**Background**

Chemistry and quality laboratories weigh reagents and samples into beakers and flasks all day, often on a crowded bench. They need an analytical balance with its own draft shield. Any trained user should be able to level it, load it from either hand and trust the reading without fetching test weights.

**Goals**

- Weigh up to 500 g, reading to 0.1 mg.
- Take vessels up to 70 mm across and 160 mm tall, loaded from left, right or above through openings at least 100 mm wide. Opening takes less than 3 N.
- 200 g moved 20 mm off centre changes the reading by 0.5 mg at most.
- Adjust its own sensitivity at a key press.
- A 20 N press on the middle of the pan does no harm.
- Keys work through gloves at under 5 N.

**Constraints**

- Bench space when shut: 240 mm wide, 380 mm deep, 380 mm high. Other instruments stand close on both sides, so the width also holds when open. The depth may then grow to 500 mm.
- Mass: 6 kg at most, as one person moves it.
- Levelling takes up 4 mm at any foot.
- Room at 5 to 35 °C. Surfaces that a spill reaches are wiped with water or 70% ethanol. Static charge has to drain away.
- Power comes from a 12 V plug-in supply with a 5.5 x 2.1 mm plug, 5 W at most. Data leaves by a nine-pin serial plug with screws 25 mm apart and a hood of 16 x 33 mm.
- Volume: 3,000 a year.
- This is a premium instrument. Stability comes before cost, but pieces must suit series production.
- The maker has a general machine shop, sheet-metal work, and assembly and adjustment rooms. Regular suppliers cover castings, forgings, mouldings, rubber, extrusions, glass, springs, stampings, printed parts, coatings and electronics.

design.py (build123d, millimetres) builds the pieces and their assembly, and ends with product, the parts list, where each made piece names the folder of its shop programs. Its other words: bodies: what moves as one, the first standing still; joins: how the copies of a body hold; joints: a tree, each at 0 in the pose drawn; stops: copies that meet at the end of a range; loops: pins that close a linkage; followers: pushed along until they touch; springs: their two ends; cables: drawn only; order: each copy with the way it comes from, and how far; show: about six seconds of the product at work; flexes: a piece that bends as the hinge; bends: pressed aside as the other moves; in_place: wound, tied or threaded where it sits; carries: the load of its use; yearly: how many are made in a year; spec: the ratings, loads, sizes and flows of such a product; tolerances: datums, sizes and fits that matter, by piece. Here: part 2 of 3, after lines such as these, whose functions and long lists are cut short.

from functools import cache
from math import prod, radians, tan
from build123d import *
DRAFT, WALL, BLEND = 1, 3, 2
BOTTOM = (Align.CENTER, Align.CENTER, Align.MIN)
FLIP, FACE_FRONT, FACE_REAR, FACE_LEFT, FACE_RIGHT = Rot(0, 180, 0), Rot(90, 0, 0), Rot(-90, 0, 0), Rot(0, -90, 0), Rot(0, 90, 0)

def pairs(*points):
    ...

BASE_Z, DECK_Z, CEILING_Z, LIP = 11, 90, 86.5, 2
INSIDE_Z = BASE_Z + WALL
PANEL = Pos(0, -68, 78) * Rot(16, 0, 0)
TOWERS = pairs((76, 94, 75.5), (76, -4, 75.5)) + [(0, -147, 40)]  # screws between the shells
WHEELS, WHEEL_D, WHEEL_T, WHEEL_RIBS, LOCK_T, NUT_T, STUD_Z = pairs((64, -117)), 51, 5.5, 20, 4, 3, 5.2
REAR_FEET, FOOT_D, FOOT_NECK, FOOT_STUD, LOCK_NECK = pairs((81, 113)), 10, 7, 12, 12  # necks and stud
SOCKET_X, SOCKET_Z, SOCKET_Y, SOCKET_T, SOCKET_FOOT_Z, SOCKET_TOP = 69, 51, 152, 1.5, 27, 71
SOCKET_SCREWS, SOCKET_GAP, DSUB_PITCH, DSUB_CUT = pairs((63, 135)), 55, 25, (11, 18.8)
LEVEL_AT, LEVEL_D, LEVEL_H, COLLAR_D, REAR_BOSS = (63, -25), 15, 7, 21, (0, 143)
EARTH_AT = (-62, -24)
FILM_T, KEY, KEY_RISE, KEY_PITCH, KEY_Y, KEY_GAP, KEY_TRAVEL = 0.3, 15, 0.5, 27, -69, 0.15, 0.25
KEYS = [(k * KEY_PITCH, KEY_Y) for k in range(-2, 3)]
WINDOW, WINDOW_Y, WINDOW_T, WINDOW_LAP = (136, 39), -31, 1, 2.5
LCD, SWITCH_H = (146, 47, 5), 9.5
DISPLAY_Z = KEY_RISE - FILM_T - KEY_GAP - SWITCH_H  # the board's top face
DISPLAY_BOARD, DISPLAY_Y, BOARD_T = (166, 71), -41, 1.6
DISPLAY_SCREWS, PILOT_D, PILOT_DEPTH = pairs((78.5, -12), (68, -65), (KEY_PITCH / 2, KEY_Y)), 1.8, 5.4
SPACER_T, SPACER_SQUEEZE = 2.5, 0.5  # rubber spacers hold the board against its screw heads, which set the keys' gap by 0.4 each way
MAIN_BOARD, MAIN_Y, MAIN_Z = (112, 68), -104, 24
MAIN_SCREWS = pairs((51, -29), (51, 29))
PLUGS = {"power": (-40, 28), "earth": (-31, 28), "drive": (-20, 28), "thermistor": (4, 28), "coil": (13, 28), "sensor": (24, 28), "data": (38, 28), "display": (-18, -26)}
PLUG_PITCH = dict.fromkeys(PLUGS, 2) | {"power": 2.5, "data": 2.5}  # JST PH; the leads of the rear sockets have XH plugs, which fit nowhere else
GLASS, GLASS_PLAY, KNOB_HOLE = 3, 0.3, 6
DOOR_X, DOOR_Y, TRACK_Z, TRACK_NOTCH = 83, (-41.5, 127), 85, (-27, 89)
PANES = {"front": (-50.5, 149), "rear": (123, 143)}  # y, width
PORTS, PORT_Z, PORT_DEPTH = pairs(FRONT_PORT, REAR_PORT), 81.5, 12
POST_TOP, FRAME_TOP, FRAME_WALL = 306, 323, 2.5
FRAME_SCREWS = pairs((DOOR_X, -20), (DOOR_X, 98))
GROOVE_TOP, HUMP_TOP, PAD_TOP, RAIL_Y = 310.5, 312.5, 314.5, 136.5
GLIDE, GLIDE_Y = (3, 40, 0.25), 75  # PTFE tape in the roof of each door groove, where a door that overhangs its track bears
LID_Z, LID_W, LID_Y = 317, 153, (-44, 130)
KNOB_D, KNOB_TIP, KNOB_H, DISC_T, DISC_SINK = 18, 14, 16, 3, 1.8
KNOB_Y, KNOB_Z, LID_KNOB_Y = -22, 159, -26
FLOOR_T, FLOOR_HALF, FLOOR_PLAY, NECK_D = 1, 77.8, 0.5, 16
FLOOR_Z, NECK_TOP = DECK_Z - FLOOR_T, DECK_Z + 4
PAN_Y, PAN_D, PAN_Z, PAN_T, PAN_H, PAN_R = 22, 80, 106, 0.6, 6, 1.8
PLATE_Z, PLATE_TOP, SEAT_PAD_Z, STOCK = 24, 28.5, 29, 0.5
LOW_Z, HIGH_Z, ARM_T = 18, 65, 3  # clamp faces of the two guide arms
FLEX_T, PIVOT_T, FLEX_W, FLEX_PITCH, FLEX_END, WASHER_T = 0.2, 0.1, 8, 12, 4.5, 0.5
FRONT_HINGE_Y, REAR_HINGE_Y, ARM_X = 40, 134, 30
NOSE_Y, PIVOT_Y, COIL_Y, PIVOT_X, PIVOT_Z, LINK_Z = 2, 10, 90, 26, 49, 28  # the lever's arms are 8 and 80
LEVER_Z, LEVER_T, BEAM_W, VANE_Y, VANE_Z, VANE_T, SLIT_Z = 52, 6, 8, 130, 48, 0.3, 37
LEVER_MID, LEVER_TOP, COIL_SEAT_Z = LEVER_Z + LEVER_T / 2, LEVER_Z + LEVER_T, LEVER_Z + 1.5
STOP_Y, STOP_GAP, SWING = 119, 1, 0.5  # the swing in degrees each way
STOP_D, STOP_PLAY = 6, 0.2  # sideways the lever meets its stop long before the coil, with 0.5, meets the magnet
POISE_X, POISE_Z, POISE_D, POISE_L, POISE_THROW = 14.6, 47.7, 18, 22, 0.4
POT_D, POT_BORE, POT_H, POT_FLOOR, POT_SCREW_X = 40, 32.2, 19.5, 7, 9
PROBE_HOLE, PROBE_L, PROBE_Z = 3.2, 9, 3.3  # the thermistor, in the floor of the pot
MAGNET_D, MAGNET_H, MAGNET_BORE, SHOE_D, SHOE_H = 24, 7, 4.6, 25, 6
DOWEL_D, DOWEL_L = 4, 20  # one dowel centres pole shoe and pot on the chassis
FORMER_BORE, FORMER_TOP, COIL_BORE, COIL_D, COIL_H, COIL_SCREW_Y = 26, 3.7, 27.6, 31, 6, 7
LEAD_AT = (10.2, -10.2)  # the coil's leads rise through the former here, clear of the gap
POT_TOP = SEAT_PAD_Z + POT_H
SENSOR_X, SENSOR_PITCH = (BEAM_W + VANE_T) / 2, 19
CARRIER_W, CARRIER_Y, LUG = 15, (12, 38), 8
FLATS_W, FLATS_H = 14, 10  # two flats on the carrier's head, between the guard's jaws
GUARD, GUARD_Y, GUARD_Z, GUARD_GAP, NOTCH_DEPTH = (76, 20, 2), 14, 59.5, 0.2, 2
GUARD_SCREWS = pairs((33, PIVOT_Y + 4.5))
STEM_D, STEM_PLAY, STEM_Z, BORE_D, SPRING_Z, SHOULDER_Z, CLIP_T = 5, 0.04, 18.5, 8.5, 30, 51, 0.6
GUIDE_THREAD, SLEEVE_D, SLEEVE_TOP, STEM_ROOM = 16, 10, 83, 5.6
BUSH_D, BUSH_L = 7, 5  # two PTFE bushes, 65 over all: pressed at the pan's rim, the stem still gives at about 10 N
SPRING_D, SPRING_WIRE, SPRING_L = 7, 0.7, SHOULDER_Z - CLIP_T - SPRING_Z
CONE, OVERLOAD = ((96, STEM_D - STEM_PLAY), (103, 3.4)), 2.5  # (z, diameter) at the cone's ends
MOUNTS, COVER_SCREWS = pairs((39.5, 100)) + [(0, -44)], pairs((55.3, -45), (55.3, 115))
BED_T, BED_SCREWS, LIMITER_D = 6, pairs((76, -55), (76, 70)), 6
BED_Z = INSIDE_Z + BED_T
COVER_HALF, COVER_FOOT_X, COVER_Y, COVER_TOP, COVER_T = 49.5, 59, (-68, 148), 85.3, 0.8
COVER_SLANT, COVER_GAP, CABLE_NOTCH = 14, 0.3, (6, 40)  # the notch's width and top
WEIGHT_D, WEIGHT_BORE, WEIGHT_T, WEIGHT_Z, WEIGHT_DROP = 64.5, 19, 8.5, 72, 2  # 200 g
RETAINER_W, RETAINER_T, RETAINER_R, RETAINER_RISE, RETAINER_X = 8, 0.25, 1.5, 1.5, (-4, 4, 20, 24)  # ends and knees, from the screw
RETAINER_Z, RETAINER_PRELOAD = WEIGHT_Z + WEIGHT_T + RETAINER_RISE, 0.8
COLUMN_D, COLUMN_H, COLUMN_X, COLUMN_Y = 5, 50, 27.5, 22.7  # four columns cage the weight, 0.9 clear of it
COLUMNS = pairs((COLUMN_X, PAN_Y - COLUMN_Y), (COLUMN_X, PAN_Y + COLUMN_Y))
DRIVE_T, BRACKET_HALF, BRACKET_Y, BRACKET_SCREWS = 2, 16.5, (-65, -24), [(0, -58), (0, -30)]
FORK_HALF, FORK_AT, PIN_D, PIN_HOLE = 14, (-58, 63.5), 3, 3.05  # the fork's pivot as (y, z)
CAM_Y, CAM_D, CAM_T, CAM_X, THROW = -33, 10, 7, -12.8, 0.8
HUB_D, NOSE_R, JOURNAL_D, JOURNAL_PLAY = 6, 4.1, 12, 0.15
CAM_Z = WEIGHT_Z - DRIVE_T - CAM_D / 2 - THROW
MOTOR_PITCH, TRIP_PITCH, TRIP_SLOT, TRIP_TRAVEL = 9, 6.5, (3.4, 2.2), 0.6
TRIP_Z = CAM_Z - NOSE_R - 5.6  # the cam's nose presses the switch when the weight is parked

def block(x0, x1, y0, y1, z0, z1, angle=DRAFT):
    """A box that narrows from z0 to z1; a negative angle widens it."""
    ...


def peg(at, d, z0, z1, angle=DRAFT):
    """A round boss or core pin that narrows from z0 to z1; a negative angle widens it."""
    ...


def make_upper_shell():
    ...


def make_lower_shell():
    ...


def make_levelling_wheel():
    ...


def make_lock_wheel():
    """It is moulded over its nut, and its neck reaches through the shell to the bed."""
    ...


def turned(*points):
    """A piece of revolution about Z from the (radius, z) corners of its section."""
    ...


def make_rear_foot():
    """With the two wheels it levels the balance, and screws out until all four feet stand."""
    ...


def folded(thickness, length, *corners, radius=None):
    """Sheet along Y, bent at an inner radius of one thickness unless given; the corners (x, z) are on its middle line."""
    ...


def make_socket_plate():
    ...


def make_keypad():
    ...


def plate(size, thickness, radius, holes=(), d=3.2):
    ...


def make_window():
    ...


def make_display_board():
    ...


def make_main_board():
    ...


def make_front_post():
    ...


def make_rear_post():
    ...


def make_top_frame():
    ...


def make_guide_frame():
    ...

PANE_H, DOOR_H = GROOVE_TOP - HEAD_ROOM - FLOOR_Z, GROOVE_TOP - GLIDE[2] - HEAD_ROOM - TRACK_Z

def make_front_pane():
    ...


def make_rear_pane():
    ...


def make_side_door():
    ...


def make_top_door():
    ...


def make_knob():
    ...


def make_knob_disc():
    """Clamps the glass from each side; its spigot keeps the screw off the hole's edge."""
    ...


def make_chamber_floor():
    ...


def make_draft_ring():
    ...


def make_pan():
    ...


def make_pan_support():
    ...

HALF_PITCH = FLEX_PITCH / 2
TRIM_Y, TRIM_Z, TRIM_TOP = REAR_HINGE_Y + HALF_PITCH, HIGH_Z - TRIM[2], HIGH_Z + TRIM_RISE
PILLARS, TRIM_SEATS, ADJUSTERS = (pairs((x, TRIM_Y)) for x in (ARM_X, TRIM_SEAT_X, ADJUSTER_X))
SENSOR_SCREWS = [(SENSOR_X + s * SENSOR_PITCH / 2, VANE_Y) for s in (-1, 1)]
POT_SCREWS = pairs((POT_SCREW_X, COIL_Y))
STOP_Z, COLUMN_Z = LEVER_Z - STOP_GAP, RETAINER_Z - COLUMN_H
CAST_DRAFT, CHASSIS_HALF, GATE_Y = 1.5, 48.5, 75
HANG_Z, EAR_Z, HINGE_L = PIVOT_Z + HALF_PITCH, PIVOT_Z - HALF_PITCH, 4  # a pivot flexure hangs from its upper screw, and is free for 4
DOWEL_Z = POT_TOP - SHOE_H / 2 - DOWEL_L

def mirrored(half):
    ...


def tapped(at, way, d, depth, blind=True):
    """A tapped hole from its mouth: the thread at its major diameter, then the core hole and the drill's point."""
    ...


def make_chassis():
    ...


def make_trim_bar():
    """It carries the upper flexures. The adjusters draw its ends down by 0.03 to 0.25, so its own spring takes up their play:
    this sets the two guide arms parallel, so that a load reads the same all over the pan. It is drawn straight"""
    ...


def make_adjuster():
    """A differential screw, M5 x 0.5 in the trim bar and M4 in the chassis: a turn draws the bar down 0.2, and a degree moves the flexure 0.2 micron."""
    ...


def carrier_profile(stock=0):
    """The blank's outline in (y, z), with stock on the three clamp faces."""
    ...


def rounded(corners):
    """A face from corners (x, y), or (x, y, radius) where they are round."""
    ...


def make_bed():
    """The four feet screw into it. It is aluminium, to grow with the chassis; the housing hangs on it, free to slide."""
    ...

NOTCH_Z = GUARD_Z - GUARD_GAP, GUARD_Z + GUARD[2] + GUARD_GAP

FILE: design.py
def make_carrier():
    clamp_y = FRONT_HINGE_Y - HALF_PITCH
    with BuildPart() as carrier:
        extrude(Plane.YZ * rounded(carrier_profile()), CARRIER_W / 2, both=True)
        bores = ((BUSH_D, LOW_Z, LOW_Z + BUSH_L), (STEM_ROOM, LOW_Z, SPRING_Z), (BORE_D, SPRING_Z, HIGH_Z), (10, HIGH_Z - GUIDE_THREAD, HIGH_Z))  # M10 for the stem guide
        add([peg((0, PAN_Y), *bore, 0) for bore in bores], mode=Mode.SUBTRACT)
        add(block(-CARRIER_W, CARRIER_W, NOSE_Y, CARRIER_Y[0] + NOTCH_DEPTH, *NOTCH_Z, 0), mode=Mode.SUBTRACT)
        add([block(s * FLATS_W / 2, s * CARRIER_W, *CARRIER_Y, HIGH_Z - FLATS_H, HIGH_Z, 0) for s in (-1, 1)], mode=Mode.SUBTRACT)
        add([tapped((0, clamp_y, z), (0, 0, way), 3, LUG, False) for z, way in ((LOW_Z, 1), (HIGH_Z, -1))], mode=Mode.SUBTRACT)
        add(tapped((0, NOSE_Y, LINK_Z - HALF_PITCH), (0, 1, 0), 3, 10), mode=Mode.SUBTRACT)
    return carrier.part


def make_guard():
    """It reaches into the carrier's notch and along its flats, 0.2 clear, and catches a push, a pull or a side blow on the pan.
    It is set on shims, which also hold the carrier while the flexures are clamped."""
    with BuildPart() as guard:
        with BuildSketch():
            with Locations((0, GUARD_Y)):
                RectangleRounded(*GUARD[:2], 2)
            with Locations((0, CARRIER_Y[0] + NOTCH_DEPTH - GUARD_GAP)):
                Rectangle(FLATS_W + 2 * GUARD_GAP, GUARD[1], align=(Align.CENTER, Align.MIN), mode=Mode.SUBTRACT)
            with Locations(*GUARD_SCREWS):
                Circle(1.9, mode=Mode.SUBTRACT)
        extrude(amount=GUARD[2])
    return guard.part


ARM_HOLES = [(0, FRONT_HINGE_Y + HALF_PITCH)] + pairs((ARM_X, REAR_HINGE_Y - HALF_PITCH))


def guide_arm_outline():
    y0, y1 = FRONT_HINGE_Y + 2, REAR_HINGE_Y - 2
    half = [(6, y0, 2), (ARM_X + 5, y1 - 9, 5), (ARM_X + 5, y1, 1), (ARM_X - 6, y1, 1)]
    return rounded(half + [(0, y0 + 16, 3)] + [(-x, y, r) for x, y, r in half[::-1]])


def make_guide_arm():
    with BuildPart() as arm:
        extrude(guide_arm_outline(), -ARM_T, dir=(0, 0, 1))
        add([tapped((*at, 0), (0, 0, -1), 3, ARM_T, False) for at in ARM_HOLES], mode=Mode.SUBTRACT)
    return arm.part


def leaf(thickness, pitch, necks, neck_w):
    """A piece of mill-hardened strip with a screw hole at each end, waisted where it bends."""
    with BuildPart() as strip:
        with BuildSketch():
            RectangleRounded(FLEX_W, pitch + 2 * FLEX_END - 1, 1)
            with Locations(*[(s * (neck_w / 2 + 2), y) for s in (-1, 1) for y in necks]):
                SlotOverall(4, 3, mode=Mode.SUBTRACT)
            with GridLocations(0, pitch, 1, 2):
                Circle(1.6, mode=Mode.SUBTRACT)
        extrude(amount=thickness)
    return strip.part


def make_flexure():
    return leaf(FLEX_T, FLEX_PITCH, [0], 6)


def make_pivot_flexure():
    return leaf(PIVOT_T, FLEX_PITCH, [0], 4)


def make_coupling():
    span = PIVOT_Z - LINK_Z
    return leaf(PIVOT_T, span + FLEX_PITCH, [-span / 2, span / 2], 3)


HEAD_HALF, CHEEK_X, EAR_HALF, EAR_Y, VANE_LUG_Z = 19.5, 10, PIVOT_X + 4.5, 3, VANE_Z - 4
EAR_BOTTOM, EAR_TOP, EAR_FACE_Y = EAR_Z - 4, PIVOT_Z - HINGE_L / 2, PIVOT_Y - PIVOT_T


def over_ears():
    """The room over the lever's ears, where the pivot flexures rise."""
    return [block(s * (HEAD_HALF + 0.5), s * (EAR_HALF + 3), NOSE_Y - 3, PIVOT_Y + 4, EAR_TOP, LEVER_TOP, -3) for s in (-1, 1)]


def lever_casting():
    """A beam with a window for the carrier. Two cheeks hang from its head and carry the counterweights and the ears."""
    w, front, back = BEAM_W / 2, NOSE_Y - 0.8, PIVOT_Y + 0.8
    half = [(HEAD_HALF - 2, front), (HEAD_HALF - 2, back), (14.5, back + 5, 3), (14.5, 43, 4), (w, 54, 8)]
    half += [(w, COIL_Y - 16, 5), (w + 2, COIL_Y - 12, 5), (w + 2, STOP_Y - 7, 3), (w + 3, STOP_Y - 4, 3), (w + 3, STOP_Y + 4, 3), (w, STOP_Y + 7, 2), (w, VANE_Y + 4, 1)]
    with BuildPart() as casting:
        extrude(rounded(mirrored(half)).moved(Pos(0, 0, LEVER_TOP)), LEVER_T, dir=(0, 0, -1), taper=3)
        with BuildSketch(Plane.XY.offset(LEVER_Z)):
            with Locations((0, sum(CARRIER_Y) / 2)):
                RectangleRounded(CARRIER_W + 3.6, CARRIER_Y[1] - CARRIER_Y[0] + 3, 1.5)
        extrude(amount=LEVER_T, taper=4, mode=Mode.SUBTRACT)
        for s in (-1, 1):
            add(block(s * CHEEK_X, s * (HEAD_HALF + 1), front, back, LEVER_TOP, EAR_BOTTOM, CAST_DRAFT))
            add(block(s * (HEAD_HALF - 2), s * EAR_HALF, EAR_Y, back - 0.3, EAR_TOP, EAR_BOTTOM, CAST_DRAFT))
        add(block(-2.5, w + 0.8, VANE_Y - 4.2, VANE_Y + 4.2, LEVER_TOP, VANE_LUG_Z, CAST_DRAFT))
        add(over_ears(), mode=Mode.SUBTRACT)
    return casting.part


COIL_SCREWS = [(0, COIL_Y + s * COIL_SCREW_Y) for s in (-1, 1)]
LEVER_BORES = [(at, 3.8) for at in COIL_SCREWS] + [((0, COIL_Y), DOWEL_D + 1), ((0, STOP_Y), STOP_D + 2 * STOP_PLAY)]
LEVER_THREADS = (  # mouth, way, depth to beyond the far face
    [((0, NOSE_Y, LEVER_MID), (0, 1, 0), 9.5), ((BEAM_W / 2, VANE_Y, VANE_Z), (-1, 0, 0), 7)]
    + [((x, NOSE_Y, z), (0, 1, 0), 9) for x, z in pairs((PIVOT_X, EAR_Z), (POISE_X, POISE_Z))]
)


def make_lever():
    """The step from the coupling's face, in front, to the ears' faces, behind, is the short arm."""
    with BuildPart() as lever:
        add(lever_casting())
        milled = [(-40, 40, 0, NOSE_Y, EAR_BOTTOM, LEVER_TOP), (-40, 40, EAR_FACE_Y, PIVOT_Y + 2, EAR_BOTTOM, EAR_TOP + 0.5)]
        milled += [(-20, 20, COIL_Y - COIL_D / 2 - 1, COIL_Y + COIL_D / 2 + 1, LEVER_Z, COIL_SEAT_Z), (BEAM_W / 2, 10, VANE_Y - 5, VANE_Y + 5, VANE_LUG_Z, LEVER_Z)]
        add([block(*cut, 0) for cut in milled] + [peg(at, d, LEVER_Z, LEVER_TOP, 0) for at, d in LEVER_BORES], mode=Mode.SUBTRACT)
        add([tapped(at, way, 3, depth, False) for at, way, depth in LEVER_THREADS], mode=Mode.SUBTRACT)
    return lever.part


def make_counterweight():
    """Its screw is off centre. Turned on it, the pair trims the lever's centre of mass by 37 g mm up or down, until tilting the cell leaves the zero alone."""
    r = POISE_D / 2
    return turned((0, 0), (r, 0), (r, POISE_L - 0.5), (r - 0.5, POISE_L), (0, POISE_L)) - peg((-POISE_THROW, 0), 3.1, 0, POISE_L, 0)


def make_magnet_pot():
    a, b, seat = POT_BORE / 2, POT_D / 2, POT_FLOOR - 0.5
    with BuildPart() as pot:
        add(turned((DOWEL_D / 2, 0), (b, 0), (b, POT_H - 0.3), (b - 0.3, POT_H), (a, POT_H), (a, POT_FLOOR), (MAGNET_D / 2 + 0.2, POT_FLOOR), (MAGNET_D / 2 + 0.2, seat), (DOWEL_D / 2, seat)))
        add(Pos(0, -b, PROBE_Z) * FACE_REAR * turned((0, -1), (PROBE_HOLE / 2, -1), (PROBE_HOLE / 2, PROBE_L), (0, PROBE_L + 0.3 * PROBE_HOLE)), mode=Mode.SUBTRACT)
        add([tapped((x, 0, 0), (0, 0, 1), 3, seat, False) for x, _ in POT_SCREWS], mode=Mode.SUBTRACT)
    return pot.part


def make_magnet(stock=0):
    a, r, h = MAGNET_BORE / 2, MAGNET_D / 2, MAGNET_H + stock
    return turned((a, 0), (r - 0.4 - stock / 2, 0), (r, 0.4 + stock / 2), (r, h - 0.4 - stock / 2), (r - 0.4 - stock / 2, h), (a, h))


def make_pole_shoe():
    a, r = DOWEL_D / 2, SHOE_D / 2
    return turned((a, 0), (r, 0), (r, SHOE_H - 0.3), (r - 0.3, SHOE_H), (a, SHOE_H))


def make_coil_former():
    """It hangs under the lever, with z = 0 on its seat. A pin through its middle hole into the pole shoe centres it while its screws are tightened."""
    a, b, c, pin, top = FORMER_BORE / 2, COIL_BORE / 2, COIL_D / 2, DOWEL_D / 2, POT_TOP - COIL_SEAT_Z
    with BuildPart() as former:
        add(turned((pin, 0), (c, 0), (c, top), (b, top), (b, top - COIL_H), (c, top - COIL_H), (c, top - COIL_H - 0.8), (a, top - COIL_H - 0.8), (a, -FORMER_TOP), (pin, -FORMER_TOP)))
        add([peg((x, y - COIL_Y), 3, 0, -FORMER_TOP, 0) for x, y in COIL_SCREWS] + [peg(LEAD_AT, 1, 0, top - 0.1, 0)], mode=Mode.SUBTRACT)  # M3
    return former.part


def make_coil():
    return turned((COIL_BORE / 2, 0), (COIL_D / 2, 0), (COIL_D / 2, COIL_H), (COIL_BORE / 2, COIL_H))


def make_vane():
    """The screw is at the origin and the slit below it, along -Y."""
    drop = VANE_Z - SLIT_Z
    with BuildPart() as vane:
        with BuildSketch():
            with Locations((0, -drop / 2)):
                RectangleRounded(7, drop + 7, 1)
            Circle(1.6, mode=Mode.SUBTRACT)
            with Locations((0, -drop)):
                SlotOverall(4, 0.5, mode=Mode.SUBTRACT)
        extrude(amount=VANE_T)
    return vane.part


def make_stop_bush():
    """Its bore is wide, so that it can be centred in the lever's hole."""
    r, h = STOP_D / 2, LEVER_T + 2 * STOP_GAP
    return turned((1.9, 0), (r, 0), (r, h), (r + 2, h), (r + 2, h + 1.2), (1.9, h + 1.2))


def make_pan_stem():
    (z0, d0), (z1, d1), r, groove = *CONE, CONE[0][1] / 2, SHOULDER_Z - CLIP_T
    return turned((0, STEM_Z), (r - 0.4, STEM_Z), (r, STEM_Z + 0.4), (r, groove - 0.1), (1.6, groove - 0.1), (1.6, SHOULDER_Z), (r, SHOULDER_Z), (r, z0), (d1 / 2, z1), (0, z1))


def make_overload_spring():
    return make_sleeve(SPRING_D - 2 * SPRING_WIRE, SPRING_D, SPRING_L)


SEAT_Z = WEIGHT_Z - WEIGHT_DROP - 2


def make_stem_guide():
    """Screwed into the carrier (M10) on the bench, with a hook spanner: it holds the upper bush, and the stem's clip bears under it."""
    r, bush = SLEEVE_D / 2 - 0.025, SLEEVE_TOP - BUSH_L
    side = [(4.2, SHOULDER_Z), (5, SHOULDER_Z + 0.8), (5, HIGH_Z - 2.5), (4, HIGH_Z - 2.5), (4, HIGH_Z), (6.5, HIGH_Z), (6.5, SEAT_Z), (r, SEAT_Z), (r, SLEEVE_TOP)]
    with BuildPart() as guide:
        add(turned((STEM_ROOM / 2, SHOULDER_Z), *side, (BUSH_D / 2, SLEEVE_TOP), (BUSH_D / 2, bush), (STEM_ROOM / 2, bush)))
        add(Pos(6.5, 0, (HIGH_Z + SEAT_Z) / 2) * FACE_LEFT * turned((0, -1), (0.75, -1), (0.75, 2), (0, 2.45)), mode=Mode.SUBTRACT)
    return guide.part


def make_weight_seat():
    """Bonded onto the stem guide last, so that no torque passes the flexures. Its cone centres the weight."""
    r, top, hub = SLEEVE_D / 2, WEIGHT_Z - WEIGHT_DROP, WEIGHT_BORE / 2 - 0.2
    return turned((r, SEAT_Z), (14, SEAT_Z), (14, top), (hub, top), (hub - 3, top + 3), (r, top + 3))


def make_ring_weight():
    a, b = WEIGHT_BORE / 2, WEIGHT_D / 2
    return turned((a, 0), (b, 0), (b, WEIGHT_T - 0.5), (b - 0.5, WEIGHT_T), (a + 0.5, WEIGHT_T), (a, WEIGHT_T - 0.5))


def make_retainer():
    """A cranked leaf spring, screwed at the origin. It is drawn as it sits, and bent further by its preload: it presses the parked weight onto the fork with 0.6 N."""
    high, low = RETAINER_T / 2, RETAINER_T / 2 - RETAINER_RISE
    with BuildPart() as spring:
        add(folded(RETAINER_T, RETAINER_W, *zip(RETAINER_X, (high, high, low, low)), radius=RETAINER_R))
        Cylinder(1.7, 2, mode=Mode.SUBTRACT)
    return spring.part


FORK_EAR_Y = (-64, -52)


def fork_outline():
    """The lifting fork's top in plan, without its ears."""
    w = FORK_HALF - 2 * DRIVE_T
    with BuildSketch() as plan:
        half = [(w, FORK_EAR_Y[0]), (w, FORK_EAR_Y[1] + 2), (FORK_HALF - 1.5, FORK_EAR_Y[1] + 4), (FORK_HALF - 1.5, -18, 4), (20.5, 2, 6), (20.5, PAN_Y + 16, 2)]
        add(rounded(mirrored(half)))
        with Locations((0, PAN_Y + 15)):
            SlotCenterToCenter(30, 31, rotation=90, mode=Mode.SUBTRACT)
    return plan.face()


def make_lifting_fork():
    x, z, (y0, y1) = FORK_HALF - DRIVE_T / 2, WEIGHT_Z - DRIVE_T / 2, FORK_EAR_Y
    with BuildPart() as fork:
        extrude(fork_outline().moved(Pos(0, 0, WEIGHT_Z)), DRIVE_T, dir=(0, 0, -1))
        add(Pos(0, (y0 + y1) / 2) * folded(DRIVE_T, y1 - y0, (-x, FORK_AT[1] - 4.5), (-x, z), (x, z), (x, FORK_AT[1] - 4.5)))
        with Locations(Pos(0, *FORK_AT) * FACE_RIGHT):
            Cylinder(PIN_HOLE / 2, 2 * FORK_HALF, mode=Mode.SUBTRACT)
    return fork.part


BRACKET_TOP, BEARING_TOP, BEARING_Y, KEEPER = 69.5, 74, -48, (CAM_Y - 8.8, CAM_Z)  # the left wall holds the motor, the right one the cam's journal
MOTOR_SCREWS = [(CAM_Y + s * MOTOR_PITCH / 2, CAM_Z) for s in (-1, 1)]
TRIP_SCREWS, DRIVER_HOLE = [(CAM_Y + s * TRIP_PITCH / 2, TRIP_Z) for s in (-1, 1)], 4.2  # a driver reaches them through the right wall


def make_drive_bracket():
    x, z, (y0, y1) = BRACKET_HALF - DRIVE_T / 2, PLATE_TOP + DRIVE_T / 2, BRACKET_Y
    with BuildPart() as bracket:
        add(Pos(0, (y0 + y1) / 2) * folded(DRIVE_T, y1 - y0, (-x, BRACKET_TOP), (-x, z), (x, z), (x, BEARING_TOP)))
        add([block(0, BRACKET_HALF, y0, BEARING_Y, BRACKET_TOP, BEARING_TOP, 0)] + [peg(at, 3.4, PLATE_TOP, PLATE_TOP + DRIVE_T, 0) for at in BRACKET_SCREWS], mode=Mode.SUBTRACT)
        with BuildSketch(Plane.YZ):
            for places, d in (([(CAM_Y, CAM_Z)], 4.2), (MOTOR_SCREWS, 1.8)):
                with Locations(*places):
                    Circle(d / 2)
            with Locations(*TRIP_SCREWS):  # the switch is set in these slots
                SlotOverall(*TRIP_SLOT, rotation=90)
        extrude(amount=-BRACKET_HALF, mode=Mode.SUBTRACT)
        with BuildSketch(Plane.YZ):
            for places, d in (([(CAM_Y, CAM_Z)], JOURNAL_D), ([KEEPER], 3), (TRIP_SCREWS, DRIVER_HOLE)):  # M3 for the screw that keeps the cam in
                with Locations(*places):
                    Circle(d / 2)
        extrude(amount=BRACKET_HALF, mode=Mode.SUBTRACT)
        with Locations(Pos(0, *FORK_AT) * FACE_RIGHT):
            Cylinder(PIN_HOLE / 2, 2 * BRACKET_HALF, mode=Mode.SUBTRACT)
    return bracket.part


PIN_GRIP = 2 * BRACKET_HALF + 0.2


def make_fork_pin():
    r, end = PIN_D / 2, PIN_GRIP / 2
    half = [(r, end), (1.15, end), (1.15, end + 0.7), (r, end + 0.7), (r, end + 1.7), (r - 0.3, end + 2), (0, end + 2)]
    return turned(*[(x, -z) for x, z in half[::-1]], *half)


def flatted(d, z0, z1):
    """The motor's shaft of 3 with its flat, toward +Y."""
    return peg((0, 0), d, z0, z1, 0) - block(-2, 2, d / 2 - 0.5, 2, z0, z1, 0)


CAM_L = BRACKET_HALF - 0.2 - CAM_X
JOURNAL_Z = CAM_L - DRIVE_T - 0.4


def cam_cores():
    return [peg((0, 0.4), 6, CAM_L, JOURNAL_Z - CAM_T + 2), peg((0, 0), 3.3, CAM_L, 7, 0.5)]


def make_cam():
    """A camshaft, pressed onto the motor's flatted shaft. Its eccentric, high toward +Y, lies beside the journal, which takes five sixths of the load
    into the bracket; the nose at the motor's end works the switch."""
    with BuildPart() as cam:
        add([peg((0, 0), JOURNAL_D - JOURNAL_PLAY, JOURNAL_Z, CAM_L, 0), peg((0, THROW), CAM_D, JOURNAL_Z, JOURNAL_Z - CAM_T, 0.5)])
        add([peg((0, 0), HUB_D + 0.3, JOURNAL_Z - CAM_T, 0, 0.5), peg((0, 2.3 - NOSE_R), 4.9, JOURNAL_Z - CAM_T, 0, 0.5)])
        add(cam_cores() + [flatted(2.95, 0, 7)], mode=Mode.SUBTRACT)
    return cam.part


COVER_MID, COVER_LOW = COVER_TOP - COVER_T / 2, BED_Z + COVER_GAP
COVER_HOLES, COVER_WIDTH = [((0, PAN_Y), NECK_D + 1.2)], 2 * (COVER_HALF - COVER_T)


def make_cell_cover():
    """A box on the bed, shut but for the shell's neck round the stem and one notch for the wires."""
    x, low, (y0, y1) = COVER_HALF + COVER_T / 2, BED_Z + COVER_T / 2, COVER_Y
    ends = folded(COVER_T, COVER_WIDTH, (y0, COVER_LOW), (y0, COVER_MID - COVER_SLANT), (y0 + COVER_SLANT, COVER_MID), (y1, COVER_MID), (y1, COVER_LOW))
    with BuildPart() as cover:
        add(Pos(0, (y0 + y1) / 2) * folded(COVER_T, y1 - y0, (-COVER_FOOT_X, low), (-x, low), (-x, COVER_MID), (x, COVER_MID), (x, low), (COVER_FOOT_X, low)))
        with BuildSketch(Plane.YZ):
            Polygon((y0, COVER_MID - COVER_SLANT), (y0 + COVER_SLANT - 2, COVER_MID - 2), (y0 + COVER_SLANT + 1, COVER_MID - 2), (y0 + COVER_SLANT + 1, DECK_Z), (y0, DECK_Z), align=None)
            with Locations((y1, COVER_MID)):
                Rectangle(4, 4)
        extrude(amount=COVER_FOOT_X, both=True, mode=Mode.SUBTRACT)
        add(Rot(0, 0, 90) * ends)
        add([peg(at, 3.4, BED_Z, BED_Z + COVER_T, 0) for at in COVER_SCREWS] + [peg(at, d, COVER_MID - 1, COVER_MID + 1, 0) for at, d in COVER_HOLES], mode=Mode.SUBTRACT)
        add(block(-CABLE_NOTCH[0] / 2, CABLE_NOTCH[0] / 2, y0 - 1, y0 + 1, BED_Z, CABLE_NOTCH[1], 0), mode=Mode.SUBTRACT)
    return cover.part


# Bought parts
def make_button_screw(d, length):
    return turned((0, -length), (0.39 * d, -length), (d / 2, 0.12 * d - length), (d / 2, 0), (0.95 * d, 0), (0.95 * d, 0.08 * d), (0.8 * d, 0.3 * d), (0.39 * d, 0.55 * d), (0, 0.55 * d))


def make_pan_screw(d, length):
    return turned((0, -length), (0.39 * d, -length), (d / 2, 0.12 * d - length), (d / 2, 0), (d, 0), (d, 0.35 * d), (0.6 * d, 0.8 * d), (0, 0.8 * d))


def make_dowel(d, length):
    return turned((0, 0), (0.4 * d, 0), (d / 2, 0.1 * d), (d / 2, length - 0.1 * d), (0.4 * d, length), (0, length))


def make_limiter():
    """The origin is on the flange's bearing face."""
    return turned((2.15, -1), (5.5, -1), (5.5, 0), (LIMITER_D / 2, 0), (LIMITER_D / 2, WALL), (2.15, WALL))


def make_tapping_screw(d, length):
    return turned((0, -length), (0.1 * d, -length), (d / 2, 0.8 * d - length), (d / 2, 0), (0.95 * d, 0), (0.95 * d, 0.48 * d), (0.63 * d, 0.83 * d), (0, 0.83 * d))


def make_sleeve(bore, d, length):
    return turned((bore / 2, 0), (d / 2, 0), (d / 2, length), (bore / 2, length))


def hexagon(across, h, bore=0):
    with BuildPart() as piece:
        with BuildSketch():
            RegularPolygon(across / 2, 6, major_radius=False)
            if bore:
                Circle(bore / 2, mode=Mode.SUBTRACT)
        extrude(amount=h)
    return piece.part


def make_hex_bolt(d, length):
    return hexagon(10, 4) + peg((0, 0), d, 0, -length, 0)


def make_column():
    return peg((0, 0), COLUMN_D, 0, COLUMN_H, 0) + peg((0, 0), 3, 0, -6, 0) - peg((0, 0), 3, COLUMN_H, COLUMN_H - 8, 0)


def make_clip(groove, d):
    return make_sleeve(groove, d, CLIP_T) - block(0, d, -0.42 * groove, 0.42 * groove, 0, 1, 0)


def make_earth_pin():
    """Its flange lies under the deck, and its plunger is drawn as the chamber floor presses it in."""
    tip = FLOOR_Z - CEILING_Z
    return turned((0, -7), (1.5, -7), (1.5, -1), (2.5, -1), (2.5, 0), (1.5, 0), (1.5, tip - 0.5), (0.8, tip - 0.5), (0.8, tip), (0, tip))


def make_level_body():
    a, b = LEVEL_D / 2, COLLAR_D / 2
    return turned((0, -LEVEL_H), (a, -LEVEL_H), (a, 0), (b, 0), (b, FLOOR_T + 0.2), (a - 0.5, FLOOR_T + 0.2), (a - 0.5, 1 - LEVEL_H), (0, 1 - LEVEL_H))


def make_level_vial():
    r, top = LEVEL_D / 2 - 0.5, FLOOR_T + 0.6
    return turned((0, 1 - LEVEL_H), (r, 1 - LEVEL_H), (r, top), (r - 1, top), (r - 1, top - 0.5), (3, top - 0.3), (3, top - 0.5), (2.6, top - 0.5), (2.6, top - 0.3), (0, top - 0.2))


def make_display():
    return plate(LCD[:2], LCD[2], 0.5)


def make_key_switch():
    return plate((6, 6), 3.5, 0.3) - peg((0, 0), 3.6, 1.5, 3.5, 0)


def make_key_plunger():
    return peg((0, 0), 3.5, 1.5 + KEY_TRAVEL, SWITCH_H, 0)


def make_null_sensor():
    return plate((25, 6.5), 2.5, 2, pairs((SENSOR_PITCH / 2, 0))) + [block(s * 1.6, s * 6, -3.25, 3.25, 0, 11, 0) for s in (-1, 1)]


def make_thermistor():
    return peg((0, 0), 3.1, 0, PROBE_L, 0)


def make_motor():
    holes = [peg((y - CAM_Y, 0), 1.6, 0, -2.5, 0) for y, _ in MOTOR_SCREWS]
    return block(-6, 6, -5, 5, -9, 0, 0) + (peg((0, 0), 12, -24, -9, 0) & block(-6, 6, -5, 5, -24, -9, 0)) + peg((0, 0), 4, 0, 0.7, 0) - holes - peg((0, 0), 3.05, -5, 1, 0)


def make_motor_shaft():
    return peg((0, 0), 3, -5, 2, 0) + flatted(3, 2, 10)


def make_trip_switch():
    """The origin is between the screws, on the face that lies against the bracket; the plunger is toward +Y."""
    return block(-6.4, 6.4, -1.5, 5, 0, 5.8, 0) - [peg((s * TRIP_PITCH / 2, 0), 2.1, 0, 5.8, 0) for s in (-1, 1)] - block(-0.65, 0.65, 2, 5, 1.4, 4.4, 0)


def make_trip_plunger():
    return block(-0.6, 0.6, 2.4, 6.2 - TRIP_TRAVEL, 1.45, 4.35, 0)


def make_power_socket():
    return turned((0, -13), (3.25, -13), (3.25, -8), (4, -8), (4, 0), (5, 0), (5, 2), (2.85, 2), (2.85, -7), (1, -7), (1, 0), (0, 0))


def make_data_socket():
    """Its flange lies behind the plate, on z = 0."""
    flange = Pos(0, 0, -3) * plate((12.5, 31), 3, 1, [(0, s * DSUB_PITCH / 2) for s in (-1, 1)], 3)
    return flange + plate((8, 16.4), 6.5, 2.5) + Pos(0, 0, -8) * plate((10.5, 19), 5, 2) - [peg((x, k * 2.77), 1.1, 2, 7, 0) for x, ks in ((1.42, range(-2, 3)), (-1.42, (-1.5, -0.5, 0.5, 1.5))) for k in ks]


def make_jack_post():
    return hexagon(4.8, 4.8) + peg((0, 0), 3, 0, -5, 0) - peg((0, 0), 2.8, 1, 4.8, 0)


# Places
ARM_HINGES = [(0, FRONT_HINGE_Y)] + pairs((ARM_X, REAR_HINGE_Y))
FLEXURES = [Pos(*at, HIGH_Z) for at in ARM_HINGES] + [Pos(*at, LOW_Z) * FLIP for at in ARM_HINGES]
PIVOTS = [Pos(x, PIVOT_Y, PIVOT_Z) * FACE_FRONT for x, in pairs((PIVOT_X,))]
ARM_CLAMPS, CLAMPS = ([place * Pos(0, way * s * HALF_PITCH, FLEX_T) for place, s in zip(FLEXURES, (1, -1, -1) * 2)] for way in (1, -1))
CLAMPS += [Pos(x, y, z) * turn for x, in pairs((PIVOT_X,)) for y, z, turn in ((EAR_FACE_Y, HANG_Z, FACE_FRONT), (PIVOT_Y, EAR_Z, FACE_REAR))]
CLAMPS += [Pos(0, NOSE_Y - PIVOT_T, z) * FACE_FRONT for z in (LINK_Z - HALF_PITCH, LEVER_MID)]
POISES = [Pos(x, NOSE_Y, POISE_Z) * Rot(0, 180 * (x < 0), 0) * FACE_FRONT for x, in pairs((POISE_X,))]

POST_SCREWS = [Pos(*at, PORT_Z) * FLIP for at in PORTS] + [Pos(*at, HUMP_TOP) for at in PORTS]  # tightened to 0.4 N m, which the ABS bears for good
KNOBS = [Pos(-DOOR_X, KNOB_Y, KNOB_Z) * FACE_LEFT, Pos(DOOR_X, KNOB_Y, KNOB_Z) * FACE_RIGHT, Pos(0, LID_KNOB_Y, LID_Z + GLASS / 2)]
SIDEWAYS = Plane.YZ.location  # local x along y, y up, z to the right
MOTOR = Pos(-BRACKET_HALF, CAM_Y, CAM_Z) * SIDEWAYS
TRIP = Pos(DRIVE_T - BRACKET_HALF, CAM_Y, TRIP_Z) * SIDEWAYS
POST_Z, PROBE_AT = (DECK_Z + POST_TOP) / 2, (0, COIL_Y - POT_D / 2, SEAT_PAD_Z + PROBE_Z)

if __name__ == "__main__":
    def copies(piece, places):
        return [place * piece for place in places]

    m3x6, self_tapper = make_button_screw(3, 6), make_tapping_screw(2.2, 6.5)
    assembly = Compound(children=[
        Pos() * make_lower_shell(),  # Lower shell-1
        Pos() * make_upper_shell(),  # Upper shell-1
        *copies(make_tapping_screw(3.5, 13), [Pos(x, y, z - 2.5) * FLIP for x, y, z in TOWERS]),  # Shell screw
        *copies(make_levelling_wheel(), [Pos(at) for at in WHEELS]),  # Levelling wheel
        *copies(make_hex_bolt(6, 20), [Pos(*at, STUD_Z) * FLIP for at in WHEELS]),  # Wheel stud
        *copies(make_lock_wheel(), [Pos(*at, BASE_Z - LOCK_T) for at in WHEELS]),  # Lock wheel
        *copies(hexagon(10, NUT_T, 6), [Pos(*at, BASE_Z - LOCK_T) for at in WHEELS]),  # Lock nut
        *copies(make_rear_foot(), [Pos(at) for at in REAR_FEET]),  # Rear foot
        Pos() * make_socket_plate(),  # Socket plate-1
        *copies(make_tapping_screw(2.9, 9.5), [Pos(*at, SOCKET_FOOT_Z + SOCKET_T) for at in SOCKET_SCREWS]),  # Plate screw
        Pos(-SOCKET_X, SOCKET_Y, SOCKET_Z) * FACE_REAR * make_power_socket(),  # Power socket-1
        Pos(-SOCKET_X, SOCKET_Y - SOCKET_T - 4, SOCKET_Z) * FACE_REAR * hexagon(13, 4, 8),  # Socket nut-1
        Pos(SOCKET_X, SOCKET_Y - SOCKET_T, SOCKET_Z) * FACE_REAR * make_data_socket(),  # Data socket-1
        *copies(make_jack_post(), [Pos(SOCKET_X, SOCKET_Y, SOCKET_Z + s * DSUB_PITCH / 2) * FACE_REAR for s in (-1, 1)]),  # Jack post
        Pos(0, MAIN_Y, MAIN_Z) * make_main_board(),  # Main board-1
        *copies(self_tapper, [Pos(x, y + MAIN_Y, MAIN_Z + BOARD_T) for x, y in MAIN_SCREWS]),  # Board screw
        PANEL * make_keypad(),  # Keypad-1
        PANEL * Pos(0, WINDOW_Y, -FILM_T - WINDOW_T) * make_window(),  # Window-1
        PANEL * Pos(0, DISPLAY_Y, DISPLAY_Z - BOARD_T) * make_display_board(),  # Display board-1
        PANEL * Pos(0, WINDOW_Y, DISPLAY_Z) * make_display(),  # Display-1
        *copies(make_key_switch(), [PANEL * Pos(*at, DISPLAY_Z) for at in KEYS]),  # Key switch
        *copies(make_key_plunger(), [PANEL * Pos(*at, DISPLAY_Z) for at in KEYS]),  # Key plunger
        *copies(make_sleeve(2.4, 6, SPACER_T), [PANEL * Pos(*at, DISPLAY_Z) for at in DISPLAY_SCREWS]),  # Display spacer
        *copies(make_tapping_screw(2.2, 8), [PANEL * Pos(*at, DISPLAY_Z - BOARD_T) * FLIP for at in DISPLAY_SCREWS]),  # Display screw
        Pos(*LEVEL_AT, FLOOR_Z) * make_level_body(),  # Level body-1
        Pos(*LEVEL_AT, FLOOR_Z) * make_level_vial(),  # Level vial-1
        Pos(*EARTH_AT, CEILING_Z) * make_earth_pin(),  # Earth pin-1
        *copies(make_front_post(), [Pos(0, 0, POST_Z) * FLIP, Pos(0, 0, POST_Z)]),  # Front post
        *copies(make_rear_post(), [Pos(0, 0, POST_Z) * FLIP, Pos(0, 0, POST_Z)]),  # Rear post
        *copies(make_sleeve(4.3, 9, 0.8), POST_SCREWS),  # Post washer
        *copies(make_button_screw(4, 16), [place * Pos(0, 0, 0.8) for place in POST_SCREWS]),  # Post screw
        Pos(0, PANES["front"][0] + GLASS / 2, FLOOR_Z + PANE_H / 2) * FACE_FRONT * make_front_pane(),  # Front pane-1
        Pos(0, PANES["rear"][0] + GLASS / 2, FLOOR_Z + PANE_H / 2) * FACE_FRONT * make_rear_pane(),  # Rear pane-1
        Pos() * make_guide_frame(),  # Guide frame-1
        *copies(Box(*GLIDE, align=BOTTOM), [Pos(x, GLIDE_Y, GROOVE_TOP) * FLIP for x, in pairs((DOOR_X,))]),  # Glide tape
        Pos() * make_top_frame(),  # Top frame-1
        *copies(self_tapper, [Pos(*at, HUMP_TOP) * FLIP for at in FRAME_SCREWS]),  # Frame screw
        *copies(make_side_door(), [Pos(s * DOOR_X - GLASS / 2, sum(DOOR_Y) / 2, TRACK_Z + DOOR_H / 2) * SIDEWAYS for s in (-1, 1)]),  # Side door
        Pos(0, sum(LID_Y) / 2, LID_Z) * make_top_door(),  # Top door-1
        *copies(make_knob(), [place * Pos(0, 0, GLASS / 2 + DISC_T) for place in KNOBS]),  # Knob
        *copies(make_knob_disc(), [place * turn * Pos(0, 0, GLASS / 2) for turn in (Pos(), FLIP) for place in KNOBS]),  # Knob disc
        *copies(make_tapping_screw(2.2, 16), [place * FLIP * Pos(0, 0, GLASS / 2 + DISC_T - DISC_SINK) for place in KNOBS]),  # Knob screw
        Pos(0, 0, FLOOR_Z) * make_chamber_floor(),  # Chamber floor-1
        Pos(0, PAN_Y, DECK_Z) * make_draft_ring(),  # Draft ring-1
        Pos(0, PAN_Y, PAN_Z) * make_pan(),  # Pan-1
        Pos(0, PAN_Y) * make_pan_support(),  # Pan support-1
        Pos(0, 0, INSIDE_Z) * make_bed(),  # Bed-1
        *copies(make_limiter(), [Pos(*at, BASE_Z) for at in BED_SCREWS]),  # Bed bush
        *copies(make_button_screw(4, 10), [Pos(*at, BASE_Z - 1) * FLIP for at in BED_SCREWS]),  # Bed screw
        Pos() * make_chassis(),  # Chassis-1
        *copies(make_button_screw(4, 12), [Pos(*at, INSIDE_Z) * FLIP for at in MOUNTS]),  # Mount screw
        Pos(0, TRIM_Y, TRIM_Z) * make_trim_bar(),  # Trim bar-1
        *copies(make_button_screw(3, 10), [Pos(*at, TRIM_TOP) for at in TRIM_SEATS]),  # Trim screw
        *copies(make_adjuster(), [Pos(*at, TRIM_TOP) for at in ADJUSTERS]),  # Adjuster
        Pos(0, COIL_Y, SEAT_PAD_Z) * make_magnet_pot(),  # Magnet pot-1
        Pos(0, COIL_Y, POT_TOP - SHOE_H - MAGNET_H) * make_magnet(),  # Magnet-1
        Pos(0, COIL_Y, POT_TOP - SHOE_H) * make_pole_shoe(),  # Pole shoe-1
        Pos(0, COIL_Y, DOWEL_Z) * make_dowel(DOWEL_D, DOWEL_L),  # Magnet dowel-1
        Pos(PROBE_AT) * FACE_REAR * make_thermistor(),  # Thermistor-1
        *copies(make_button_screw(3, 10), [Pos(*at, PLATE_Z) * FLIP for at in POT_SCREWS]),  # Pot screw
        Pos(SENSOR_X, VANE_Y, SEAT_PAD_Z) * make_null_sensor(),  # Null sensor-1
        *copies(m3x6, [Pos(*at, SEAT_PAD_Z + 2.5) for at in SENSOR_SCREWS]),  # Sensor screw
        Pos() * make_lever(),  # Lever-1
        Pos(0, COIL_Y, COIL_SEAT_Z) * make_coil_former(),  # Coil former-1
        Pos(0, COIL_Y, POT_TOP - COIL_H) * make_coil(),  # Coil-1
        *copies(make_button_screw(3, 8), [Pos(*at, LEVER_TOP) for at in COIL_SCREWS]),  # Coil screw
        Pos(BEAM_W / 2, VANE_Y, VANE_Z) * SIDEWAYS * make_vane(),  # Vane-1
        Pos(BEAM_W / 2 + VANE_T, VANE_Y, VANE_Z) * SIDEWAYS * m3x6,  # Vane screw-1
        *copies(make_counterweight(), [place * Pos(POISE_THROW, 0) for place in POISES]),  # Counterweight
        *copies(make_button_screw(3, 30), [place * Pos(0, 0, POISE_L) for place in POISES]),  # Counterweight screw
        Pos(0, STOP_Y, STOP_Z) * make_stop_bush(),  # Stop bush-1
        Pos(0, STOP_Y, LEVER_TOP + STOP_GAP + 1.2) * make_button_screw(3, 16),  # Stop screw-1
        Pos() * make_carrier(),  # Carrier-1
        Pos(0, 0, GUARD_Z) * make_guard(),  # Guard-1
        *copies(make_button_screw(3, 8), [Pos(*at, GUARD_Z + GUARD[2]) for at in GUARD_SCREWS]),  # Guard screw
        *copies(make_guide_arm(), [Pos(0, 0, HIGH_Z), Pos(0, 0, LOW_Z) * FLIP]),  # Guide arm
        *copies(make_flexure(), FLEXURES),  # Flexure
        *copies(make_pivot_flexure(), PIVOTS),  # Pivot flexure
        Pos(0, NOSE_Y, (PIVOT_Z + LINK_Z) / 2) * FACE_FRONT * make_coupling(),  # Coupling-1
        *copies(make_sleeve(3.2, 7, WASHER_T), CLAMPS + ARM_CLAMPS),  # Clamp washer
        *copies(m3x6, [place * Pos(0, 0, WASHER_T) for place in CLAMPS]),  # Clamp screw
        *copies(make_button_screw(3, 4), [place * Pos(0, 0, WASHER_T) for place in ARM_CLAMPS]),  # Arm screw
        Pos(0, PAN_Y, SPRING_Z) * make_overload_spring(),  # Overload spring-1
        Pos(0, PAN_Y) * make_pan_stem(),  # Pan stem-1
        Pos(0, PAN_Y, SHOULDER_Z - CLIP_T) * make_clip(3.2, 7),  # Stem clip-1
        Pos(0, PAN_Y) * make_stem_guide(),  # Stem guide-1
        *copies(make_sleeve(STEM_D, BUSH_D, BUSH_L), [Pos(0, PAN_Y, z) for z in (LOW_Z, SLEEVE_TOP - BUSH_L)]),  # Stem bush
        Pos(0, PAN_Y) * make_weight_seat(),  # Weight seat-1
        Pos(0, PAN_Y, WEIGHT_Z) * make_ring_weight(),  # Ring weight-1
        *copies(make_column(), [Pos(*at, COLUMN_Z) for at in COLUMNS]),  # Column
        *copies(make_retainer(), [Pos(x, y, RETAINER_Z) * Rot(0, 0, 180 * (x > 0)) for x, y in COLUMNS]),  # Retainer
        *copies(m3x6, [Pos(*at, RETAINER_Z + RETAINER_T) for at in COLUMNS]),  # Retainer screw
        Pos() * make_drive_bracket(),  # Drive bracket-1
        *copies(m3x6, [Pos(*at, PLATE_TOP + DRIVE_T) for at in BRACKET_SCREWS]),  # Bracket screw
        MOTOR * make_motor(),  # Motor-1
        MOTOR * make_motor_shaft(),  # Motor shaft-1
        *copies(make_pan_screw(1.6, 4), [Pos(DRIVE_T - BRACKET_HALF, *at) * SIDEWAYS for at in MOTOR_SCREWS]),  # Motor screw
        Pos(CAM_X, CAM_Y, CAM_Z) * SIDEWAYS * make_cam(),  # Cam-1
        Pos(BRACKET_HALF, *KEEPER) * SIDEWAYS * make_sleeve(3.2, 7, WASHER_T),  # Keeper washer-1
        Pos(BRACKET_HALF + WASHER_T, *KEEPER) * SIDEWAYS * make_button_screw(3, 4),  # Keeper screw-1
        TRIP * make_trip_switch(),  # Cam switch-1
        TRIP * make_trip_plunger(),  # Switch plunger-1
        *copies(make_pan_screw(2, 10), [TRIP * Pos(s * TRIP_PITCH / 2, 0, 5.8) for s in (-1, 1)]),  # Switch screw
        *copies(hexagon(4, 1.6, 2), [TRIP * Pos(s * TRIP_PITCH / 2, 0, -DRIVE_T - 1.6) for s in (-1, 1)]),  # Switch nut
        Pos() * make_lifting_fork(),  # Lifting fork-1
        Pos(0, *FORK_AT) * SIDEWAYS * make_fork_pin(),  # Fork pin-1
        *copies(make_clip(2.3, 6), [Pos(s * (PIN_GRIP / 2 + 0.35) - CLIP_T / 2, *FORK_AT) * SIDEWAYS for s in (-1, 1)]),  # Pin clip
        Pos() * make_cell_cover(),  # Cell cover-1
        *copies(m3x6, [Pos(*at, BED_Z + COVER_T) for at in COVER_SCREWS]),  # Cover screw
    ])


def named(piece, *numbers):
    return [f"{piece}-{n}" for n in numbers]


def many(piece, count):
    return named(piece, *range(1, count + 1))


def clamps(*numbers):
    """The washers of the flexures, then their screws; those after CLAMPS go into the guide arms."""
    return named("Clamp washer", *numbers) + [f"Clamp screw-{n}" if n <= len(CLAMPS) else f"Arm screw-{n - len(CLAMPS)}" for n in numbers]


def made(name, material, finish, **more):
    return {name: {"folder": name.lower().replace(" ", "_"), "material": material, "finish": finish, **more}}


def bought(name, what, finish=None, material=None, grams=None, **more):
    return {name: {"bought": what, **({"finish": finish, "material": material, "grams": grams} if finish else {}), **more}}


def thread(male, d, pitch, start, end):
    return {"male": male, "d": d, "pitch": pitch, "from": list(start), "to": list(end)}


def put(what, way, travel=30):
    return {"put": [what] if isinstance(what, str) else what, "from": list(way), "travel": travel}


def group(name, first, *steps):
    return {"group": name, "steps": [{"put": [first]}, *steps]}


def clamp_steps(way, *numbers):
    return put(clamps(*numbers)[:len(numbers)], way, 8), put(clamps(*numbers)[len(numbers):], way, 8)


def door_parts(n):
    return [f"Side door-{n}" if n < 3 else "Top door-1", f"Knob-{n}", f"Knob screw-{n}", *named("Knob disc", n, n + 3)]


def knob_steps(n, outward, inward, reach, **more):
    return put(f"Knob disc-{n}", outward, 15), put(f"Knob-{n}", outward, 15), *[put(copy, inward, reach) | more for copy in (f"Knob disc-{n + 3}", f"Knob screw-{n}")]


def joint(name, kind, on, at, axis, span=None, **more):
    return {"name": name, "type": kind, "on": on, "moves": name, "at": list(at), "axis": list(axis), **({"range": span} if span else {}), **more}


def on_panel(*at):
    return list((PANEL * Pos(*at)).position)


def cable(d, colour, start, end, *stations):
    """A cable through (body, point) stations; it leaves the first along start and meets the last along end."""
    points = [Vector(at) for _, at in stations]
    ways = [start, *[(b - a).normalized() for a, b in zip(points, points[2:])], end]
    return {"d": d, "finish": f"{colour} plastic", "through": [[body, list(at), list(way)] for (body, at), way in zip(stations, ways)]}


def leads(plug, colours, start, *route, pin=None, on_lever=0, d=1):
    """Wires side by side from a part to the pins of its plug on the main board; the first few stations may ride on the lever."""
    (x, y), middle = PLUGS[plug], (len(colours) - 1) / 2
    wires = []
    for k, colour in enumerate(colours):
        beside, pad = Vector(1.2 * d * (k - middle), 0, 0), Vector(x + PLUG_PITCH[plug] * (k - middle + (pin or 0)), MAIN_Y + y, MAIN_Z + BOARD_T)
        points = [Vector(at) + beside for at in route] + [pad + (0, 0, 9), pad]
        wires.append(cable(d, colour, start, DOWN, *[("lever" if n < on_lever else "frame", at) for n, at in enumerate(points)]))
    return wires


def way_out(x, z):
    """Through the drive bracket and the notch of the cell's cover."""
    return [(x, y, z) for y in (BRACKET_Y[1] - 6, BRACKET_Y[0] + 10, COVER_Y[0] + 2, COVER_Y[0] - 1.5)]


def act(name, moves, span, grip, at, by, curve, hold="Lower shell-1"):
    return {"act": name, "joint": moves, "from": span[0], "to": span[1], "grip": grip, "at": list(at), "hold": hold, "by": by, "curve": curve, "source": "worked"}


def door_acts(n, name, at, track, travel, drag, overhung):
    """Open, then shut. A door drags with 0.35 of its weight, and with more once its middle overhangs the track."""
    curve = [[0, 1.3 * drag], [0.02 * travel, drag], [0.7 * travel, drag], [travel, overhung]]
    return [act(f"{name} {word}", DOORS[n - 1], (way[0][0], way[-1][0]), f"Knob-{n}", at, [[door_parts(n)[0], track]], way) for word, way in (("slide open", curve), ("slide shut", curve[::-1]))]


UP, DOWN, LEFT, RIGHT, FRONT, REAR = (0, 0, 1), (0, 0, -1), (-1, 0, 0), (1, 0, 0), (0, -1, 0), (0, 1, 0)
OUTWARD = list(Plane(PANEL).z_dir)
INWARD = [-v for v in OUTWARD]
WHITE, SATIN, STEEL, ALUMINIUM, LEAF = "#ecedee plastic", "aluminium", "stainless steel", "aluminium 6061-T6", ("beryllium copper", "copper")
DOORS = ["left door", "right door", "top door"]
SIDES, LEVELLING = ["left", "right"], 1800  # five turns of a wheel give 5 mm
DIP = 0.4  # degrees that the lever gives when the full load is let go, until the coil has drawn it back
WHEEL_RIM = WHEELS[0][0] - WHEEL_D / 2, WHEELS[0][1]
SCREW_METALS = {name: {"material": metal, "finish": metal} for metal, names in {  # no plain steel rides on the lever or the carrier, or lies in the chamber
    "brass": ["Coil screw", "Vane screw", "Stop screw", "Counterweight screw", "Clamp washer"], STEEL: ["Clamp screw", "Arm screw", "Guard screw", "Retainer screw", "Knob screw", "Stem clip"],
}.items() for name in names}

product = {
    "name": "Analytical balance",
    "yearly": 3000,
    "pieces": {
        **made("Lower shell", "ABS", "#2b2f77 plastic"), **made("Upper shell", "ABS", WHITE),
        **made("Top frame", "ABS", WHITE), **made("Guide frame", "ABS", WHITE),
        **made("Knob", "ABS", WHITE), **made("Knob disc", "HDPE", WHITE),
        **made("Levelling wheel", "PA6", "black plastic"), **made("Lock wheel", "PA6", "black plastic"),
        **made("Rear foot", "stainless steel 303", STEEL), **made("Socket plate", "galvanised steel DX51D", "zinc steel"),
        **made("Keypad", "PET", "#55575a plastic", flexible=True), **made("Window", "PET", "clear"),
        **made("Main board", "FR4", "green plastic"), **made("Display board", "FR4", "green plastic"),
        **made("Front post", "aluminium 6063-T6", SATIN), **made("Rear post", "aluminium 6063-T6", SATIN),
        **made("Front pane", "soda-lime glass", "clear"), **made("Rear pane", "soda-lime glass", "clear"),
        **made("Side door", "soda-lime glass", "clear"), **made("Top door", "soda-lime glass", "clear"),
        **made("Chamber floor", "stainless steel 304", STEEL), **made("Draft ring", "stainless steel 304", STEEL),
        **made("Pan", "stainless steel 304", STEEL), **made("Pan support", "PC ESD", "black plastic"),
        **made("Chassis", "aluminium A380", SATIN), **made("Lever", "aluminium A380", SATIN), **made("Guide arm", ALUMINIUM, SATIN), **made("Guard", "stainless steel 304", STEEL),
        **made("Carrier", ALUMINIUM, SATIN, threads=[thread(False, 10, 1.5, (0, PAN_Y, HIGH_Z), (0, PAN_Y, HIGH_Z - GUIDE_THREAD))]),
        **made("Stem guide", "brass C360", "brass", threads=[thread(True, 10, 1.5, (0, 0, SHOULDER_Z), (0, 0, HIGH_Z - 2.5))]),
        **made("Trim bar", ALUMINIUM, SATIN), **made("Adjuster", "brass C360", "brass"), **made("Counterweight", "brass C360", "brass"),
        **made("Flexure", *LEAF, flexible=True), **made("Pivot flexure", *LEAF, flexible=True), **made("Coupling", *LEAF, flexible=True),
        **made("Magnet pot", "free-cutting steel 11SMnPb30", "zinc steel"), **made("Pole shoe", "free-cutting steel 11SMnPb30", "zinc steel"),
        **made("Magnet", "magnet SmCo", "nickel"), **made("Coil former", ALUMINIUM, SATIN), **made("Coil", "copper winding", "copper"),
        **made("Vane", "brass C260", "brass"), **made("Stop bush", "brass C360", "brass"), **made("Weight seat", "brass C360", "brass"),
        **made("Pan stem", "stainless steel 303", STEEL), **made("Overload spring", "stainless steel 304", STEEL),
